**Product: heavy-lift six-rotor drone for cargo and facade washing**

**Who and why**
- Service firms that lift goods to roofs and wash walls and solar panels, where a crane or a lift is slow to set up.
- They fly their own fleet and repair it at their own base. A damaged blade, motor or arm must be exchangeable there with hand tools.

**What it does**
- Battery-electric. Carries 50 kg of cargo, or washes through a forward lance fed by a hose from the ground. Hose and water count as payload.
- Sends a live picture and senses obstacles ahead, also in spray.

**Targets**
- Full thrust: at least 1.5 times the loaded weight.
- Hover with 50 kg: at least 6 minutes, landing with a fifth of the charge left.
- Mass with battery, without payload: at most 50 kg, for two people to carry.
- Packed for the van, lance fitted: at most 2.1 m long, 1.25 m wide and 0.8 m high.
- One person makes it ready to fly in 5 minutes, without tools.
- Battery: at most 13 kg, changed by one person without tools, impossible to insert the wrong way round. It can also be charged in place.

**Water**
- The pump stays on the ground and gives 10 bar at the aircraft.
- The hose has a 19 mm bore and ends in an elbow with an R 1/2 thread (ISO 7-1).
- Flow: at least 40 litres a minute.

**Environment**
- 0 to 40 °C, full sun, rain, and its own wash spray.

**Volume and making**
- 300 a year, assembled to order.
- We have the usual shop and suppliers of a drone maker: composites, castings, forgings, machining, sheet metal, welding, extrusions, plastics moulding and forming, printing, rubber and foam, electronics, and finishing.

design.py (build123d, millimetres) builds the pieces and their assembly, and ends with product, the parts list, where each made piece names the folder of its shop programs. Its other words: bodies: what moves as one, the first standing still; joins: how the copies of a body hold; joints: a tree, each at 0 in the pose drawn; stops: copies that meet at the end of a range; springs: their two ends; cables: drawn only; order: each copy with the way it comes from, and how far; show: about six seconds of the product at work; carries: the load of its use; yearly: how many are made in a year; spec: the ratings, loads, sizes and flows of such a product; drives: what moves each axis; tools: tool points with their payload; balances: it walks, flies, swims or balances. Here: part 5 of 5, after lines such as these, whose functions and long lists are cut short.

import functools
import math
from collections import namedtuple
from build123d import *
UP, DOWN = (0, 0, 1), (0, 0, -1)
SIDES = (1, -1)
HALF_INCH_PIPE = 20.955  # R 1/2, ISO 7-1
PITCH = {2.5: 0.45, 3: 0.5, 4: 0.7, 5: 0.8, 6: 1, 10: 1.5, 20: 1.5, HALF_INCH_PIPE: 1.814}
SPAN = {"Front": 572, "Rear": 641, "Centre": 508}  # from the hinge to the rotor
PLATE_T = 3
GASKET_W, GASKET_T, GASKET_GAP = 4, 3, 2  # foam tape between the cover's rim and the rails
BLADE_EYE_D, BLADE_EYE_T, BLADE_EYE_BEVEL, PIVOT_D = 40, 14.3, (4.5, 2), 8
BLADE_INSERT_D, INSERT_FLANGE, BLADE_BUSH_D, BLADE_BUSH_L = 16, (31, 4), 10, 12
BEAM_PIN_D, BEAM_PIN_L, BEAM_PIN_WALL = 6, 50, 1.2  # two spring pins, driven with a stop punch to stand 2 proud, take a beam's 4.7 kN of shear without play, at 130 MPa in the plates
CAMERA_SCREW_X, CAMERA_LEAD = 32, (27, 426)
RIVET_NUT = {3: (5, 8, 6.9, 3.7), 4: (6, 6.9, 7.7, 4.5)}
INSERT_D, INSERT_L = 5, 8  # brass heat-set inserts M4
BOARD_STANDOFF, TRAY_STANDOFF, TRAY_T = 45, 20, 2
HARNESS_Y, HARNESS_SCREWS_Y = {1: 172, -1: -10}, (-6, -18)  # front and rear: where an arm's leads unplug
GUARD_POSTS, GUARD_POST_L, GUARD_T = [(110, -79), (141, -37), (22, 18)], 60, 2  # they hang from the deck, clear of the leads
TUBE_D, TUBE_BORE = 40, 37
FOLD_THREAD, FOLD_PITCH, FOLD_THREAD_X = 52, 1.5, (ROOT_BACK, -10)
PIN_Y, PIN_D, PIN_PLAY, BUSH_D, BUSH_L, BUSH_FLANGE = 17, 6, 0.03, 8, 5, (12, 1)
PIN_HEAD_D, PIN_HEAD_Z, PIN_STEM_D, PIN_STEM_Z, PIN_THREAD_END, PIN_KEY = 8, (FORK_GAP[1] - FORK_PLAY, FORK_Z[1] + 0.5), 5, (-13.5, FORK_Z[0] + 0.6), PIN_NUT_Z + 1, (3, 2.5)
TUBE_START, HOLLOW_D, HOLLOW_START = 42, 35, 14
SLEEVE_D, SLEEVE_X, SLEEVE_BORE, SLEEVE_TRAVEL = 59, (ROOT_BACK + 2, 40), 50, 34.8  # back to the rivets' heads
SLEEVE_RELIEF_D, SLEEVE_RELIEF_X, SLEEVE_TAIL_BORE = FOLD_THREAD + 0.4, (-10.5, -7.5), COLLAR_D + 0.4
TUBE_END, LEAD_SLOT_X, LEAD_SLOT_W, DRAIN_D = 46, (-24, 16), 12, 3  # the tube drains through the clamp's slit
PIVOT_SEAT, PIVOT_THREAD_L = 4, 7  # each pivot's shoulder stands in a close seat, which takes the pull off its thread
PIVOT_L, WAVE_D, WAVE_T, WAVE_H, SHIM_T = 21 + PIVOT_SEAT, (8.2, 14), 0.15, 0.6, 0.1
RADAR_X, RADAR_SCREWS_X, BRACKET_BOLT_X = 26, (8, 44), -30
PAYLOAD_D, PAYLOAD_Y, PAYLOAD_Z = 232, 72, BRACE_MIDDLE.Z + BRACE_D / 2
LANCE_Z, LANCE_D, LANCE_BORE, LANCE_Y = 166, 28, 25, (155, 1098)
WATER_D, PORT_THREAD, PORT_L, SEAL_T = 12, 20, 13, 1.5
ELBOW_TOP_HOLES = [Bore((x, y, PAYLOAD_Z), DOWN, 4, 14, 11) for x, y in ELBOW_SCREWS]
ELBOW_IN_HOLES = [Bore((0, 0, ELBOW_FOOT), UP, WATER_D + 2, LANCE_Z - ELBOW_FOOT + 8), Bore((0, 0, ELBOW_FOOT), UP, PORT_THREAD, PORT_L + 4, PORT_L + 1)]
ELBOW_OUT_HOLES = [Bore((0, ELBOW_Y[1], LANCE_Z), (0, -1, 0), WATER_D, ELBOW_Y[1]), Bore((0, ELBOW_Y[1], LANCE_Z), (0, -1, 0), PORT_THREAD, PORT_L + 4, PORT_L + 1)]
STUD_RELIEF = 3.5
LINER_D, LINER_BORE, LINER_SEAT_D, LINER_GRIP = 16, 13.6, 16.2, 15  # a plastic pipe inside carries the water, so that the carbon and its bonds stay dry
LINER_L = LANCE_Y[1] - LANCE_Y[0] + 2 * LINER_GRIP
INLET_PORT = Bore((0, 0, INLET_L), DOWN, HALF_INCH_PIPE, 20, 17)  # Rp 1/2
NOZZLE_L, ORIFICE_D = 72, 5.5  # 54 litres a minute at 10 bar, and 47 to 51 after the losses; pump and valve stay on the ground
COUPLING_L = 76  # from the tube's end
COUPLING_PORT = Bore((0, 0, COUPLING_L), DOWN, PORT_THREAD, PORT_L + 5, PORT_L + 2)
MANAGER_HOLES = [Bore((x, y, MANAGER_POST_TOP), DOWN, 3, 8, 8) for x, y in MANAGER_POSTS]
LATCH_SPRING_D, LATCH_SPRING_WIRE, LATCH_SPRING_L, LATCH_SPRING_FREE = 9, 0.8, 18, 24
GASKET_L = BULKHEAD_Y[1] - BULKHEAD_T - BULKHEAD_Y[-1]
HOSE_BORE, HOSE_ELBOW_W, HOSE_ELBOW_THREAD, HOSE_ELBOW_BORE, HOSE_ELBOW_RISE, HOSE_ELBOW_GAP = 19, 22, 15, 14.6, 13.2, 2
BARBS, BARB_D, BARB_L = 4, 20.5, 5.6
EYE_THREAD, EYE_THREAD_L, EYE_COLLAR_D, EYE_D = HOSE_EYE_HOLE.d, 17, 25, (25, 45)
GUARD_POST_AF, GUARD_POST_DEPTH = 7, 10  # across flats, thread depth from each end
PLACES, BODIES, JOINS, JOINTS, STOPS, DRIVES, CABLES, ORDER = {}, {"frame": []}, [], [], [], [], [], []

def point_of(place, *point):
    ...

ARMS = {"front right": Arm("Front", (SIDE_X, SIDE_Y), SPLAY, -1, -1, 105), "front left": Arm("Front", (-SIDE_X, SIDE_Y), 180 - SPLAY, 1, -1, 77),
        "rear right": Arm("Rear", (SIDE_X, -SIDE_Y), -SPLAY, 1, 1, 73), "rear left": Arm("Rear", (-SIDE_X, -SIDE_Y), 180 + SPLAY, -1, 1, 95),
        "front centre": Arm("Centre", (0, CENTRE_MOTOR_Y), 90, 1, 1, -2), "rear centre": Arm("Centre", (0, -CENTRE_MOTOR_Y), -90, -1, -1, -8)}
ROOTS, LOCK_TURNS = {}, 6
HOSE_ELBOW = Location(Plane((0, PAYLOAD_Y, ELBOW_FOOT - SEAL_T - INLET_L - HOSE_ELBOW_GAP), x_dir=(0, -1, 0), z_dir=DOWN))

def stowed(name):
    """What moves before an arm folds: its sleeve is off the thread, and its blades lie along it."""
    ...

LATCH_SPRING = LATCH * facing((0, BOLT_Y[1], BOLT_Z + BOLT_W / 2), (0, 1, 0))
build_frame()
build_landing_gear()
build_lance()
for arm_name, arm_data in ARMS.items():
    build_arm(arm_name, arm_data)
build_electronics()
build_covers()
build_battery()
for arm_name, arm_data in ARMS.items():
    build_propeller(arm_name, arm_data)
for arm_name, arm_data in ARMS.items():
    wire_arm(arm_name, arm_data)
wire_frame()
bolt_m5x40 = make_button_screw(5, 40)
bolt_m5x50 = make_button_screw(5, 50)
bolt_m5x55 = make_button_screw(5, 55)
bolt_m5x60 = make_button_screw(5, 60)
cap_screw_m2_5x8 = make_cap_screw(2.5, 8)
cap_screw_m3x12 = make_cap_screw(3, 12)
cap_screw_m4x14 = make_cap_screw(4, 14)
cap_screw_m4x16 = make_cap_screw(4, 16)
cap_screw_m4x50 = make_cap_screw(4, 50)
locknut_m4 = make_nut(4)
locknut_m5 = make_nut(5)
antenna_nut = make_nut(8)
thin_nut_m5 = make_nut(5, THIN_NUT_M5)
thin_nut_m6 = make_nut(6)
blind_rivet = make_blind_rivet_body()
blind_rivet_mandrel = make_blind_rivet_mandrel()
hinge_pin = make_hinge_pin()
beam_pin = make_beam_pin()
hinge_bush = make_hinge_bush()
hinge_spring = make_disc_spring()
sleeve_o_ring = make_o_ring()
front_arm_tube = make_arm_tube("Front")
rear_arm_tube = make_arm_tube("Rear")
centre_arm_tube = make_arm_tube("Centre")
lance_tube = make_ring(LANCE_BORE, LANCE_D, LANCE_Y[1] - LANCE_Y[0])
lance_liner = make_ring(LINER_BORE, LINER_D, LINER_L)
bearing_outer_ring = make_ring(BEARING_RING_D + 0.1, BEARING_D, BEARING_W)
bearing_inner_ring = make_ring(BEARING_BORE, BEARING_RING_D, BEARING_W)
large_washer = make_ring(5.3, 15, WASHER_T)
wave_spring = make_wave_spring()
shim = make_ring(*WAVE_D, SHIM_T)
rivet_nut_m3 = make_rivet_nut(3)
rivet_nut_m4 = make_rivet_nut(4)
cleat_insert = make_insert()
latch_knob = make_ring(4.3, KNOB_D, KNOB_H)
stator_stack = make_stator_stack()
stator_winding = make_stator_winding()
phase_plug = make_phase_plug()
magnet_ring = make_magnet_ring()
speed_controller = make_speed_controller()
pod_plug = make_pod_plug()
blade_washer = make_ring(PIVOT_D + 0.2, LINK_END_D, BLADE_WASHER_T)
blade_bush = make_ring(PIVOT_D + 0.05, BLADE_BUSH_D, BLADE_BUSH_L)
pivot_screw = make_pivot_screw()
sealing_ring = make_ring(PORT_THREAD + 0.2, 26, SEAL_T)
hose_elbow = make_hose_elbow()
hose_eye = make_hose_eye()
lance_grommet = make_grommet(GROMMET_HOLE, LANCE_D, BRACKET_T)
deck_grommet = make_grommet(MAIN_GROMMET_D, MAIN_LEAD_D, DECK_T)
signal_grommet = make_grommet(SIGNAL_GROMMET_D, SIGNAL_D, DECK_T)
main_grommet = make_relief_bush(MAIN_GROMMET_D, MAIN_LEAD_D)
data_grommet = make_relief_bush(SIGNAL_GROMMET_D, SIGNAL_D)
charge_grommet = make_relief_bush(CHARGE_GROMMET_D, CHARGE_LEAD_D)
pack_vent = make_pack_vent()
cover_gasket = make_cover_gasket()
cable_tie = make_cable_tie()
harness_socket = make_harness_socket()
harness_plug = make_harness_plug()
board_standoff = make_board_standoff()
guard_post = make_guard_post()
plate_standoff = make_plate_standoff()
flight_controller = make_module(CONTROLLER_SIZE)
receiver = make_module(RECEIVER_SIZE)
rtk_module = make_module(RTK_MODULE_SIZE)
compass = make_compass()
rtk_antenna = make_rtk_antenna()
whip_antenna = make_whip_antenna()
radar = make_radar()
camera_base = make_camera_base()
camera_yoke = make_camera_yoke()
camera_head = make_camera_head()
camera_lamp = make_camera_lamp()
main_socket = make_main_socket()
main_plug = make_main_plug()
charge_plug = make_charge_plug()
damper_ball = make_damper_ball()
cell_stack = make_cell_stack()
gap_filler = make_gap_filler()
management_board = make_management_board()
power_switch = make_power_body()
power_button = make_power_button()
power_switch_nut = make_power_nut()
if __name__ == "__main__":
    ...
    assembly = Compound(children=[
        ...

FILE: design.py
        *[place * bolt_m5x40 for place in PLACES["Bolt M5x40"]],  # Bolt M5x40
        *[place * bolt_m5x50 for place in PLACES["Bolt M5x50"]],  # Bolt M5x50
        *[place * bolt_m5x55 for place in PLACES["Bolt M5x55"]],  # Bolt M5x55
        *[place * bolt_m5x60 for place in PLACES["Bolt M5x60"]],  # Bolt M5x60
        *[place * cap_screw_m2_5x8 for place in PLACES["Cap screw M2.5x8"]],  # Cap screw M2.5x8
        *[place * cap_screw_m3x12 for place in PLACES["Cap screw M3x12"]],  # Cap screw M3x12
        *[place * cap_screw_m4x14 for place in PLACES["Cap screw M4x14"]],  # Cap screw M4x14
        *[place * cap_screw_m4x16 for place in PLACES["Cap screw M4x16"]],  # Cap screw M4x16
        *[place * cap_screw_m4x50 for place in PLACES["Cap screw M4x50"]],  # Cap screw M4x50
        *[place * locknut_m4 for place in PLACES["Locknut M4"]],  # Locknut M4
        *[place * locknut_m5 for place in PLACES["Locknut M5"]],  # Locknut M5
        *[place * antenna_nut for place in PLACES["Antenna nut"]],  # Antenna nut
        *[place * thin_nut_m5 for place in PLACES["Thin nut M5"]],  # Thin nut M5
        *[place * thin_nut_m6 for place in PLACES["Thin nut M6"]],  # Thin nut M6
        *[place * blind_rivet for place in PLACES["Blind rivet"]],  # Blind rivet
        *[place * blind_rivet_mandrel for place in PLACES["Blind rivet mandrel"]],  # Blind rivet mandrel
        *[place * hinge_pin for place in PLACES["Hinge pin"]],  # Hinge pin
        *[place * beam_pin for place in PLACES["Beam pin"]],  # Beam pin
        *[place * hinge_bush for place in PLACES["Hinge bush"]],  # Hinge bush
        *[place * hinge_spring for place in PLACES["Hinge spring"]],  # Hinge spring
        *[place * sleeve_o_ring for place in PLACES["Sleeve O-ring"]],  # Sleeve O-ring
        *[place * front_arm_tube for place in PLACES["Front arm tube"]],  # Front arm tube
        *[place * rear_arm_tube for place in PLACES["Rear arm tube"]],  # Rear arm tube
        *[place * centre_arm_tube for place in PLACES["Centre arm tube"]],  # Centre arm tube
        *[place * lance_tube for place in PLACES["Lance tube"]],  # Lance tube
        *[place * lance_liner for place in PLACES["Lance liner"]],  # Lance liner
        *[place * bearing_outer_ring for place in PLACES["Bearing outer ring"]],  # Bearing outer ring
        *[place * bearing_inner_ring for place in PLACES["Bearing inner ring"]],  # Bearing inner ring
        *[place * large_washer for place in PLACES["Large washer"]],  # Large washer
        *[place * wave_spring for place in PLACES["Wave spring"]],  # Wave spring
        *[place * shim for place in PLACES["Shim"]],  # Shim
        *[place * rivet_nut_m3 for place in PLACES["Rivet nut M3"]],  # Rivet nut M3
        *[place * rivet_nut_m4 for place in PLACES["Rivet nut M4"]],  # Rivet nut M4
        *[place * cleat_insert for place in PLACES["Cleat insert"]],  # Cleat insert
        *[place * latch_knob for place in PLACES["Latch knob"]],  # Latch knob
        *[place * stator_stack for place in PLACES["Stator stack"]],  # Stator stack
        *[place * stator_winding for place in PLACES["Stator winding"]],  # Stator winding
        *[place * phase_plug for place in PLACES["Phase plug"]],  # Phase plug
        *[place * magnet_ring for place in PLACES["Magnet ring"]],  # Magnet ring
        *[place * speed_controller for place in PLACES["Speed controller"]],  # Speed controller
        *[place * pod_plug for place in PLACES["Pod plug"]],  # Pod plug
        *[place * blade_washer for place in PLACES["Blade washer"]],  # Blade washer
        *[place * blade_bush for place in PLACES["Blade bush"]],  # Blade bush
        *[place * pivot_screw for place in PLACES["Pivot screw"]],  # Pivot screw
        *[place * sealing_ring for place in PLACES["Sealing ring"]],  # Sealing ring
        *[place * hose_elbow for place in PLACES["Hose elbow"]],  # Hose elbow
        *[place * hose_eye for place in PLACES["Hose eye"]],  # Hose eye
        *[place * lance_grommet for place in PLACES["Lance grommet"]],  # Lance grommet
        *[place * deck_grommet for place in PLACES["Deck grommet"]],  # Deck grommet
        *[place * signal_grommet for place in PLACES["Signal grommet"]],  # Signal grommet
        *[place * main_grommet for place in PLACES["Main grommet"]],  # Main grommet
        *[place * data_grommet for place in PLACES["Data grommet"]],  # Data grommet
        *[place * charge_grommet for place in PLACES["Charge grommet"]],  # Charge grommet
        *[place * pack_vent for place in PLACES["Pack vent"]],  # Pack vent
        *[place * cover_gasket for place in PLACES["Cover gasket"]],  # Cover gasket
        *[place * cable_tie for place in PLACES["Cable tie"]],  # Cable tie
        *[place * harness_socket for place in PLACES["Harness socket"]],  # Harness socket
        *[place * harness_plug for place in PLACES["Harness plug"]],  # Harness plug
        *[place * board_standoff for place in PLACES["Board standoff"]],  # Board standoff
        *[place * guard_post for place in PLACES["Guard post"]],  # Guard post
        *[place * plate_standoff for place in PLACES["Plate standoff"]],  # Plate standoff
        *[place * flight_controller for place in PLACES["Flight controller"]],  # Flight controller
        *[place * receiver for place in PLACES["Receiver"]],  # Receiver
        *[place * rtk_module for place in PLACES["RTK module"]],  # RTK module
        *[place * compass for place in PLACES["Compass"]],  # Compass
        *[place * rtk_antenna for place in PLACES["RTK antenna"]],  # RTK antenna
        *[place * whip_antenna for place in PLACES["Whip antenna"]],  # Whip antenna
        *[place * radar for place in PLACES["Radar"]],  # Radar
        *[place * camera_base for place in PLACES["Camera base"]],  # Camera base
        *[place * camera_yoke for place in PLACES["Camera yoke"]],  # Camera yoke
        *[place * camera_head for place in PLACES["Camera head"]],  # Camera head
        *[place * camera_lamp for place in PLACES["Camera lamp"]],  # Camera lamp
        *[place * main_socket for place in PLACES["Main socket"]],  # Main socket
        *[place * main_plug for place in PLACES["Main plug"]],  # Main plug
        *[place * charge_plug for place in PLACES["Charge plug"]],  # Charge plug
        *[place * damper_ball for place in PLACES["Damper ball"]],  # Damper ball
        *[place * cell_stack for place in PLACES["Cell stack"]],  # Cell stack
        *[place * gap_filler for place in PLACES["Gap filler"]],  # Gap filler
        *[place * management_board for place in PLACES["Management board"]],  # Management board
        *[place * power_switch for place in PLACES["Power switch"]],  # Power switch
        *[place * power_button for place in PLACES["Power button"]],  # Power button
        *[place * power_switch_nut for place in PLACES["Power switch nut"]],  # Power switch nut
    ])


def made(folder, material, finish, **more):
    return {"folder": folder, "material": material, "finish": finish, **more}


def bought(name, material, finish, grams, **more):
    return {"bought": name, "material": material, "finish": finish, "grams": grams, **more}


def thread(male, d, pitch, start, end):
    return {"male": male, "d": d, "pitch": pitch, "from": list(start), "to": list(end)}


def tapped(holes):
    return [thread(False, h.d, PITCH[h.d], h.at, Vector(h.at) + Vector(h.along) * h.tapped) for h in holes if h.tapped]


def rivet_nut(d, kind, grams):
    hole, head, length, threaded = RIVET_NUT[d]
    return bought(f"blind rivet nut M{d}, {kind}, stainless", "stainless steel", "stainless steel", grams, set=True, threads=[thread(False, d, PITCH[d], (0, 0, threaded - length), (0, 0, -length))])


def carbon_tube(d, bore, length):
    return bought(f"carbon fibre tube {d} x {bore} x {length}, twill, ends ground over a ply of glass", "carbon fibre", "#1d1f21 plastic", round(1.55e-3 * math.pi / 4 * (d ** 2 - bore ** 2) * length))


ALU, HARD_ALU, STAINLESS, NYLON = "aluminium 6061-T6", "aluminium 7075-T6", "stainless steel 303", "PA6-GF30"
STEEL = "alloy steel 42CrMo4"
BLADE_NYLON = "PA9T-GF30"  # takes up little water, and stays stiff in the heat
YELLOW, BLACK, BLACK_PAINT, BLACK_PLASTIC = "#f2dc0a plastic", "black anodised", "#1b1c1e paint", "#1b1c1e plastic"
STUD_THREAD = [thread(True, PORT_THREAD, PITCH[PORT_THREAD], (0, 0, -PORT_L), (0, 0, -STUD_RELIEF))]
ROOT_THREAD = [thread(True, FOLD_THREAD, FOLD_PITCH, *((x, 0, 0) for x in FOLD_THREAD_X))]
MOTOR = "frameless outrunner motor 9620, 36 slots 42 poles, 80 KV, 66.6 V, 7 N m, with a sealed three-pole plug"
CAMERA = "pan and tilt gimbal camera with brushless servo motors, 12 V 5 W"
RIVET, BUTTON = "blind rivet 4 x 10, dome, stainless A2, grip 4.5 to 6.5", "panel push button 12 mm, momentary, flush, 2 A"
HARNESS = "keyed and latching connector, two poles of 90 A, 120 A for 10 s, and four signal pins"
BEARING = "sealed ball bearing 6001-2RS C3, 12 x 28 x 8"
FOLDED = {joint: value for name, arm in ARMS.items() for joint, value in stowed(name).items() if not joint.endswith("fold")}
UNSCREWED = {f"{name} lock.{way}": LOCK_TURNS * step for name in ARMS for way, step in (("turn", 360), ("slide", FOLD_PITCH))}
FOLDS = {joint["name"]: joint["range"][1] for joint in JOINTS if joint["name"].endswith("fold")}
FOLD_TURNS = [[f"{name} fold" for name, arm in ARMS.items() if arm.kind == kind] for kind in ("Rear", "Front", "Centre")]

product = {
    "name": "Heavy-lift hexacopter with washing lance",
    "yearly": 300,
    # Screws in tapped metal are set in medium threadlocker; those through plastic have a nylon patch instead, and bolts have locknuts.
    "pieces": {
        "Canopy": made("canopy", "ASA", YELLOW),
        "Nose panel": made("nose_panel", "ASA", YELLOW),
        "Middle cover": made("middle_cover", "ASA", YELLOW),
        "Cover cleat": made("cover_cleat", "ASA", YELLOW),
        "Side rail": made("side_rail", ALU, BLACK),
        "Cross member": made("cross_member", ALU, BLACK),
        "Upper plate": made("upper_plate", ALU, BLACK),
        "Lower plate": made("lower_plate", ALU, BLACK),
        "Deck": made("deck", ALU, BLACK),
        "Controller plate": made("controller_plate", ALU, BLACK),
        "Canopy post": made("canopy_post", ALU, BLACK),
        "Rear beam": made("rear_beam", ALU, BLACK),
        "Centre beam": made("centre_beam", ALU, BLACK),
        "Front beam": made("front_beam", ALU, BLACK),
        "Arm root": made("arm_root", HARD_ALU, BLACK, threads=ROOT_THREAD),
        "Arm socket": made("arm_socket", HARD_ALU, BLACK),
        "Lock sleeve": made("lock_sleeve", ALU, "black hard anodised", threads=[thread(False, FOLD_THREAD, FOLD_PITCH, (SLEEVE_X[0], 0, 0), (SLEEVE_RELIEF_X[0], 0, 0))]),
        "Pod clamp": made("pod_clamp", ALU, BLACK),
        "Controller housing": made("controller_housing", ALU, BLACK),
        "Housing lid": made("housing_lid", ALU, BLACK),
        "Stator carrier": made("stator_carrier", ALU, BLACK),
        "Rotor cap": made("rotor_cap", ALU, BLACK),
        "Lamp holder": made("lamp_holder", ALU, BLACK),
        "Capacitor cap": made("capacitor_cap", NYLON, BLACK_PLASTIC),

        "Bearing spacer": made("bearing_spacer", ALU, "aluminium"),
        "Rotor shaft": made("rotor_shaft", STAINLESS, "stainless steel"),
        "Propeller hub": made("propeller_hub", HARD_ALU, BLACK),
        "Hub link": made("hub_link", HARD_ALU, BLACK),
        "Anticlockwise blade": made("blade_anticlockwise", BLADE_NYLON, "#44484b plastic"),
        "Clockwise blade": made("blade_clockwise", BLADE_NYLON, "#44484b plastic"),
        "Lamp lens": made("lamp_lens", "PC", "clear"),
        "Lamp board": made("lamp_board", "FR4", "white plastic"),
        "Distribution board": made("distribution_board", "FR4", "green plastic"),
        "Skid": made("skid", ALU, BLACK_PAINT),
        "Cross brace": made("cross_brace", STEEL, BLACK_PAINT),
        "Cradle rail": made("cradle_rail", STEEL, BLACK_PAINT),
        "Crush sleeve": made("crush_sleeve", ALU, "aluminium"),
        "Cable bush": made("cable_bush", "rubber EPDM", "black rubber"),
        "End pad": made("end_pad", "foam", "black foam"),
        "Cell shoe": made("cell_shoe", "PC V0", BLACK_PLASTIC, flexible=True),
        "Leg socket": made("leg_socket", ALU, BLACK),
        "Payload plate": made("payload_plate", ALU, BLACK),
        "Saddle": made("saddle", ALU, BLACK),
        "Lance bracket": made("lance_bracket", ALU, BLACK),
        "Foot sleeve": made("foot_sleeve", "rubber EPDM", "dark grey rubber"),
        "Tee half": made("tee_half", NYLON, BLACK_PLASTIC),
        "Elbow block": made("elbow_block", ALU, BLACK, threads=tapped([*ELBOW_TOP_HOLES, *ELBOW_IN_HOLES, *ELBOW_OUT_HOLES])),
        "Lance union": made("lance_union", ALU, "aluminium", threads=STUD_THREAD),
        "Inlet pipe": made("inlet_pipe", ALU, "aluminium", threads=STUD_THREAD + tapped([INLET_PORT])),
        "Nozzle coupling": made("nozzle_coupling", ALU, "aluminium", threads=tapped([COUPLING_PORT])),
        "Nozzle": made("nozzle", ALU, BLACK, threads=STUD_THREAD),
        "Battery shell": made("battery_shell", "aluminium 6063-T6", "aluminium"),
        "Battery base": made("battery_base", "PC-ABS V0", "#d2d4d6 plastic"),
        "Battery lid": made("battery_lid", "PC-ABS V0", "#d2d4d6 plastic"),
        "Battery handle": made("battery_handle", "PA12", "#d2d4d6 plastic"),
        "Battery strap": made("battery_strap", "aluminium 5052-H32", BLACK),
        "Battery guide": made("battery_guide", "acetal (POM)", BLACK_PLASTIC),
        "Latch housing": made("latch_housing", "PA12", BLACK_PLASTIC),
        "Latch bolt": made("latch_bolt", ALU, "aluminium"),
        "Latch spring": made("latch_spring", "stainless steel 304", "stainless steel"),
        "Centre root": made("centre_root", HARD_ALU, BLACK, threads=ROOT_THREAD),
        "Inner spacer": made("inner_spacer", ALU, "aluminium"),
        "Keyed guide": made("keyed_guide", "acetal (POM)", BLACK_PLASTIC),
        "Foot stop": made("foot_stop", "aluminium 5052-H32", "aluminium"),
        "Floor pad": made("floor_pad", "foam", "black foam"),
        "Front bulkhead": made("front_bulkhead", "foam", "black foam"),
        "Rear bulkhead": made("rear_bulkhead", "foam", "black foam"),
        "Deck bearer": made("deck_bearer", ALU, BLACK),
        "Damper plate": made("damper_plate", ALU, BLACK),
        "Lead guard": made("lead_guard", ALU, BLACK),
        "Hose yoke": made("hose_yoke", ALU, BLACK),
        "Blade insert": made("blade_insert", ALU, "aluminium"),
        "Lamp gasket": made("lamp_gasket", "silicone", "grey rubber"),
        "Hinge pin": made("hinge_pin", "stainless steel 420", "ground steel", threads=[thread(True, PIN_STEM_D, PITCH[PIN_STEM_D], (0, 0, PIN_STEM_Z[0]), (0, 0, PIN_THREAD_END))]),
        "Screw M3x6": {"bought": "ISO7380 M3x6", "finish": "stainless steel"},
        "Screw M3x8": {"bought": "ISO7380 M3x8", "finish": "stainless steel"},
        "Screw M3x10": {"bought": "ISO7380 M3x10", "finish": "stainless steel"},
        "Screw M4x8": {"bought": "ISO7380 M4x8", "finish": "stainless steel"},
        "Screw M4x10": {"bought": "ISO7380 M4x10", "finish": "stainless steel"},
        "Screw M4x12": {"bought": "ISO7380 M4x12", "finish": "stainless steel"},
        "Screw M5x10": {"bought": "ISO7380 M5x10", "finish": "stainless steel"},
        "Bolt M4x25": {"bought": "ISO7380 M4x25", "finish": "stainless steel"},
        "Bolt M4x30": {"bought": "ISO7380 M4x30", "finish": "stainless steel"},
        "Bolt M4x40": {"bought": "ISO7380 M4x40", "finish": "stainless steel"},
        "Bolt M5x20": {"bought": "ISO7380 M5x20", "finish": "stainless steel"},
        "Bolt M5x40": {"bought": "ISO7380 M5x40", "finish": "stainless steel"},
        "Bolt M5x50": {"bought": "ISO7380 M5x50", "finish": "stainless steel"},
        "Bolt M5x55": {"bought": "ISO7380 M5x55", "finish": "stainless steel"},
        "Bolt M5x60": {"bought": "ISO7380 M5x60", "finish": "stainless steel"},
        "Cap screw M2.5x8": {"bought": "ISO4762 M2.5x8", "finish": "stainless steel"},
        "Cap screw M3x12": {"bought": "ISO4762 M3x12", "finish": "stainless steel"},
        "Cap screw M4x14": {"bought": "ISO4762 M4x14", "finish": "stainless steel"},
        "Cap screw M4x16": {"bought": "ISO4762 M4x16", "finish": "stainless steel"},
        "Cap screw M4x50": {"bought": "ISO4762 M4x50", "finish": "stainless steel"},
        "Locknut M4": {"bought": "ISO10511 M4", "finish": "stainless steel"},
        "Locknut M5": {"bought": "ISO7040 M5", "finish": "stainless steel"},
        "Antenna nut": bought("panel nut M8 x 0.75", "brass", "nickel", 1, threads=[thread(False, 8, 0.75, (0, 0, 0), (0, 0, 2.5))]),
        "Thin nut M5": {"bought": "ISO4035 M5", "finish": "stainless steel"},
        "Thin nut M6": {"bought": "ISO4035 M6", "finish": "stainless steel"},
        "Blind rivet": bought(RIVET, "stainless steel 304", "stainless steel", 0.95, set=True),
        "Blind rivet mandrel": bought(RIVET, "stainless steel 304", "stainless steel", 0.37),
        "Beam pin": bought(f"slotted spring pin ISO 8752 {BEAM_PIN_D} x {BEAM_PIN_L}, heavy duty, stainless", "stainless spring steel", "stainless steel", 6.7),
        "Hinge bush": bought(f"flanged bronze bush {PIN_D} x {BUSH_D} x {BUSH_L}, flange 12 x 1, CuSn8, dry", "phosphor bronze", "bronze", 1.5),
        "Hinge spring": bought("disc spring DIN 2093, 12 x 5.2 x 0.6, free height 0.95, 500 N, stainless", "stainless spring steel", "stainless steel", 0.43, flexible=True),
        "Sleeve O-ring": {"bought": "ORING 46x2", "material": "rubber NBR"},
        "Front arm tube": carbon_tube(TUBE_D, TUBE_BORE, SPAN["Front"] - TUBE_START + TUBE_END),
        "Rear arm tube": carbon_tube(TUBE_D, TUBE_BORE, SPAN["Rear"] - TUBE_START + TUBE_END),
        "Centre arm tube": carbon_tube(TUBE_D, TUBE_BORE, SPAN["Centre"] - TUBE_START + TUBE_END),
        "Lance tube": carbon_tube(LANCE_D, LANCE_BORE, LANCE_Y[1] - LANCE_Y[0]),
        "Lance liner": bought(f"PVC-U pressure pipe {LINER_D} x 1.2 x {LINER_L}, PN 16", "PVC", "grey plastic", 76),
        "Bearing outer ring": bought(BEARING, "bearing steel 100Cr6", "steel", 15),
        "Bearing inner ring": bought(BEARING, "bearing steel 100Cr6", "steel", 7),
        "Large washer": bought("large washer 5.3 x 15 x 1, ISO 7093", "stainless steel", "stainless steel", 1.2),
        "Wave spring": bought("wave spring washer 8 x 14 x 0.15, stainless, for 8 mm shaft, 25 N", "stainless spring steel", "stainless steel", 0.12, flexible=True),
        "Shim": bought("shim ring 8 x 14 x 0.1, stainless, DIN 988", "stainless steel", "stainless steel", 0.08),
        "Rivet nut M3": rivet_nut(3, "flat head, sheet 0.5-2", 0.9),
        "Rivet nut M4": rivet_nut(4, "small countersunk head, sheet 0.5-3", 1.1),
        "Cleat insert": {"bought": f"INSERT M4x{INSERT_L}", "finish": "brass"},
        "Latch knob": bought("aluminium round spacer M4 x 10, plain, outside 8", "aluminium", "aluminium", 1),
        "Stator stack": bought(MOTOR, "laminated silicon steel", "steel", 310),
        "Stator winding": bought(MOTOR, "copper, varnished", "copper", 230),
        "Phase plug": bought(MOTOR, "PA6", BLACK_PLASTIC, 6),
        "Magnet ring": bought(MOTOR, "steel ring with neodymium magnets", "black paint", 195),
        "Speed controller": bought("speed controller board, sensorless field-oriented, 18S 120 A, PWM and CAN, 12 V lamp output, potted, with sockets", "FR4 on aluminium heat spreaders, potted", "black plastic", 125),
        "Pod plug": bought("keyed and latching cable plug, two poles of 90 A, 120 A for 10 s, and six signal pins", "PA6", BLACK_PLASTIC, 10),
        "Blade washer": bought("nylon washer 8.2 x 28 x 1", "PA6", BLACK_PLASTIC, 0.7),
        "Blade bush": bought(f"dry plain bush {PIVOT_D} x {BLADE_BUSH_D} x {BLADE_BUSH_L}, steel-backed, lined with bronze and PTFE, ISO 3547", "steel with PTFE lining", "steel", 2.4),
        "Pivot screw": bought(f"shoulder screw {PIVOT_D} x {PIVOT_L}, M6 x {PIVOT_THREAD_L}, A4-80", "stainless steel", "stainless steel", 17, threads=[thread(True, 6, 1, (0, 0, 0), (0, 0, -PIVOT_THREAD_L))]),
        "Sealing ring": bought("sealing ring 20 x 26 x 1.5, DIN 7603", "aluminium", "aluminium", 0.8),
        "Hose elbow": bought("elbow hose barb fitting R1/2, hose 19 mm, nickel-plated brass", "brass", "nickel", 114, threads=[thread(True, HALF_INCH_PIPE, PITCH[HALF_INCH_PIPE], (0, 0, 0), (0, 0, -HOSE_ELBOW_THREAD))]),
        "Hose eye": bought("eye bolt DIN580 M10, 230 kg, stainless A2", "stainless steel", "stainless steel", 105, threads=[thread(True, EYE_THREAD, PITCH[EYE_THREAD], (0, 0, -EYE_THREAD_L), (0, 0, 0))]),
        "Lance grommet": bought("rubber grommet 35 x 28 x 2", "rubber EPDM", "black rubber", 4, flexible=True),
        "Deck grommet": bought("rubber grommet 14 x 9 x 2", "rubber EPDM", "black rubber", 1, flexible=True),
        "Signal grommet": bought("rubber grommet 8 x 3 x 2", "rubber EPDM", "black rubber", 0.5, flexible=True),
        "Main grommet": bought("strain relief grommet 14 x 9 x 3", "rubber EPDM", "black rubber", 1, flexible=True),
        "Data grommet": bought("strain relief grommet 8 x 3 x 3", "rubber EPDM", "black rubber", 0.6, flexible=True),
        "Charge grommet": bought("strain relief grommet 18 x 14 x 3", "rubber EPDM", "black rubber", 1.5, flexible=True),
        "Pack vent": bought("snap-in battery vent for an 18 hole, with membrane, opens at 0.1 bar", "rubber EPDM", "black rubber", 1.5, flexible=True),
        "Cover gasket": bought(f"self-adhesive EPDM foam tape {GASKET_W} x {GASKET_T}, closed cell, {GASKET_L} long", "foam", "black foam", 0.5, flexible=True),
        "Cable tie": bought("cable tie 3.6 x 140, nylon, 180 N", "PA6", BLACK_PLASTIC, 0.5, flexible=True),
        "Harness socket": bought(HARNESS + ", panel half", "PA6", BLACK_PLASTIC, 12, threads=[thread(False, 3, 0.5, (0, y, 0), (0, y, 8)) for y in HARNESS_SCREWS_Y]),
        "Harness plug": bought(HARNESS + ", cable half", "PA6", BLACK_PLASTIC, 10),
        "Board standoff": bought(f"hexagon standoff M3 x {BOARD_STANDOFF}, female-female, 5.5 across flats, brass", "brass", "brass", 9.3,
                                 threads=[thread(False, 3, 0.5, (0, 0, 0), (0, 0, 8)), thread(False, 3, 0.5, (0, 0, BOARD_STANDOFF), (0, 0, BOARD_STANDOFF - 8))]),
        "Guard post": bought(f"hexagon standoff M4 x {GUARD_POST_L}, female-female, 7 across flats, aluminium", "aluminium", "aluminium", 6.2,
                             threads=[thread(False, 4, 0.7, (0, 0, 0), (0, 0, GUARD_POST_DEPTH)), thread(False, 4, 0.7, (0, 0, GUARD_POST_L), (0, 0, GUARD_POST_L - GUARD_POST_DEPTH))]),
        "Plate standoff": bought("male-female hexagon standoff M3 x 20 + 6, 5.5 across flats, brass", "brass", "brass", 4.45,
                                 threads=[thread(True, 3, 0.5, (0, 0, -0.75), (0, 0, -6)), thread(False, 3, 0.5, (0, 0, TRAY_STANDOFF), (0, 0, TRAY_STANDOFF - 6))]),
        "Flight controller": bought("flight controller with gyros, barometer and CAN, 5 V 3 W", "aluminium", BLACK, 120),
        "Receiver": bought("control and video receiver, 2.4 GHz, 12 V 6 W", "aluminium", BLACK, 60),
        "RTK module": bought("dual-antenna RTK positioning module, 5 V 1.5 W", "aluminium", BLACK, 50),
        "Compass": bought("compass module, CAN, 5 V 0.2 W", "ABS", BLACK_PLASTIC, 8),
        "RTK antenna": bought("helical GNSS antenna, M8 stud", "ABS", BLACK_PLASTIC, 25, threads=[thread(True, 8, 0.75, (0, 0, 0), (0, 0, -8))]),
        "Whip antenna": bought("whip antenna 2.4 GHz, M6 stud", "ABS", BLACK_PLASTIC, 10, threads=[thread(True, 6, 1, (0, 0, 0), (0, 0, -7))]),
        "Radar": bought("obstacle radar 77 GHz, CAN, 5 V 2 W", "PBT", "#4a5158 plastic", 90, threads=[thread(False, 4, 0.7, (x - RADAR_X, 0, 0), (x - RADAR_X, 0, 9)) for x in RADAR_SCREWS_X]),
        "Camera base": bought(CAMERA, "ABS", BLACK_PLASTIC, 50, threads=[thread(False, 3, 0.5, (side * CAMERA_SCREW_X, 10, 0), (side * CAMERA_SCREW_X, 10, -7)) for side in SIDES]),
        "Camera yoke": bought(CAMERA, "ABS", BLACK_PLASTIC, 40),
        "Camera head": bought(CAMERA, "ABS", BLACK_PLASTIC, 90),
        "Camera lamp": bought("LED lamp with lens, 18 across, 12 V 3 W", "PC", "clear", 2),
        "Main socket": bought("anti-spark panel socket, two poles of 300 A, 650 A for 10 s, and CAN pins, splash-proof", "PA6", BLACK_PLASTIC, 70),
        "Main plug": bought("anti-spark cable plug, two poles of 300 A, 650 A for 10 s, and CAN pins, splash-proof", "PA6", BLACK_PLASTIC, 70),
        "Charge plug": bought("charging plug, two poles and data, 150 A", "PA6", "#59626b plastic", 60),
        "Damper ball": bought("silicone damper ball 12 x 9 for a 7 hole, 0.6 N/mm", "silicone", "black rubber", 0.8, flexible=True),
        "Gap filler": bought("two-part silicone gap filler, 3.5 W/m K, insulating, cures soft", "silicone", "grey rubber", 160),
        "Cell stack": bought("lithium cell stack 18S 66.6 V 28 Ah with thermistors", "lithium pouch cells", "aluminium", 8400),
        "Management board": bought("management board 18S 300 A, 650 A for 10 s, CAN, with shunt, protection, fuse, thermistor inputs and a switched charging port", "FR4 on an aluminium heat spreader", "green plastic", 350, threads=tapped(MANAGER_HOLES)),
        "Power switch": bought(BUTTON, "stainless steel 304", "stainless steel", 5, threads=[thread(True, 12, 0.75, (0, 0, 0), (0, 0, -12))]),
        "Power button": bought(BUTTON, "stainless steel 304", "stainless steel", 0.8),
        "Power switch nut": bought(BUTTON, "nickel brass", "nickel", 1.1, threads=[thread(False, 12, 0.75, (0, 0, -2), (0, 0, -5))]),
    },
    "bodies": BODIES,
    "joins": JOINS,
    "joints": JOINTS,
    "stops": STOPS,
    "drives": DRIVES,
    "springs": [{"copy": "Latch spring-1", "from": ["latch bolt", point_of(LATCH_SPRING, 0, 0, 0)], "to": ["frame", point_of(LATCH_SPRING, 0, 0, LATCH_SPRING_L)]}],
    # 66.6 V: cell stack > two short leads and a balance lead > management board (switch, cut-off; the power button works it) > two 4 AWG leads > anti-spark plug on the right rail >
    #   distribution board; 200 A in a loaded hover, and 570 A for seconds, with the pack sagged to 56 V.
    #   From the board, through a plug on the deck and one in the pod, a red and a black 10 AWG lead to each speed controller: 33 A in a hover, 95 A for seconds.
    #   From each controller, three phase pins to its winding, and a two-core 12 V lead to its tip lamp (60 mA). The motors have no brake or encoder.
    # 12 V, 1.5 A, from the distribution board: the receiver, and through it the gimbal camera with its lamps; a coaxial lead to each whip antenna.
    # 5 V, 1.5 A, from the distribution board: the flight controller, and through it radar, compass and RTK module; a coaxial lead to each RTK antenna.
    # Signals: one lead from the flight controller, through the same plugs, to each speed controller; one each to receiver, RTK module, compass and radar.
    #   A CAN lead through the main plug tells it the pack's current, cell voltages and temperatures. In flight the pack only warns, and the aircraft derates and lands.
    # Stopping: the handset cuts the motors through the receiver; the pack's button and the anti-spark plug cut the supply.
    # The lead over the right rail charges the pack, and is dead until a charger answers on it.
    "cables": CABLES,
    "order": ORDER,
    "tools": [{"on": "Payload plate-1", "at": [0, PAYLOAD_Y, PAYLOAD_Z + PLATE_T], "payload_kg": 50}],
    "carries": [{"on": ["Payload plate-1"], "newtons": 490}],
    "balances": True,
    "show": [
        {"move": UNSCREWED, "seconds": 0.3},
        {"move": FOLDED, "seconds": 0.4},
        *({"move": {joint: FOLDS[joint] for joint in pair}, "seconds": 0.55} for pair in FOLD_TURNS),
        *({"move": dict.fromkeys(pair, 0), "seconds": 0.55} for pair in reversed(FOLD_TURNS)),
        {"move": {**dict.fromkeys(FOLDED, 0), **UNSCREWED}, "seconds": 0.4},
        {"move": dict.fromkeys(UNSCREWED, 0), "seconds": 0.3},
        {"light": True, "seconds": 0.2},
        {"move": {**{f"{name} rotor": 1800 for name in ARMS}, "camera pan": 90, "camera tilt": -50}, "seconds": 2.4, "steady": True},
    ],
    "spec": {
        "size": [None, None, 687],
        "grams": 40000,
        "volts": 66.6,
        "watts": 13300,  # in a hover with 50 kg
        "loads": [*({"on": f"Propeller hub-{k}", "newtons": 260, "way": list(UP)} for k in range(1, len(ARMS) + 1)), {"in": "Lance liner-1", "bar": 10},
                  {"on": "Hose eye-1", "newtons": 870, "way": list(DOWN)}],
        "flows": [{"of": "water", "bar": 10, "in": point_of(HOSE_ELBOW, HOSE_ELBOW_W / 2 + BARBS * BARB_L, 0, HOSE_ELBOW_RISE), "out": [0, LANCE_Y[1] + COUPLING_L + NOZZLE_L - 8, LANCE_Z], "bore": ORIFICE_D - 0.5}],
    },
}
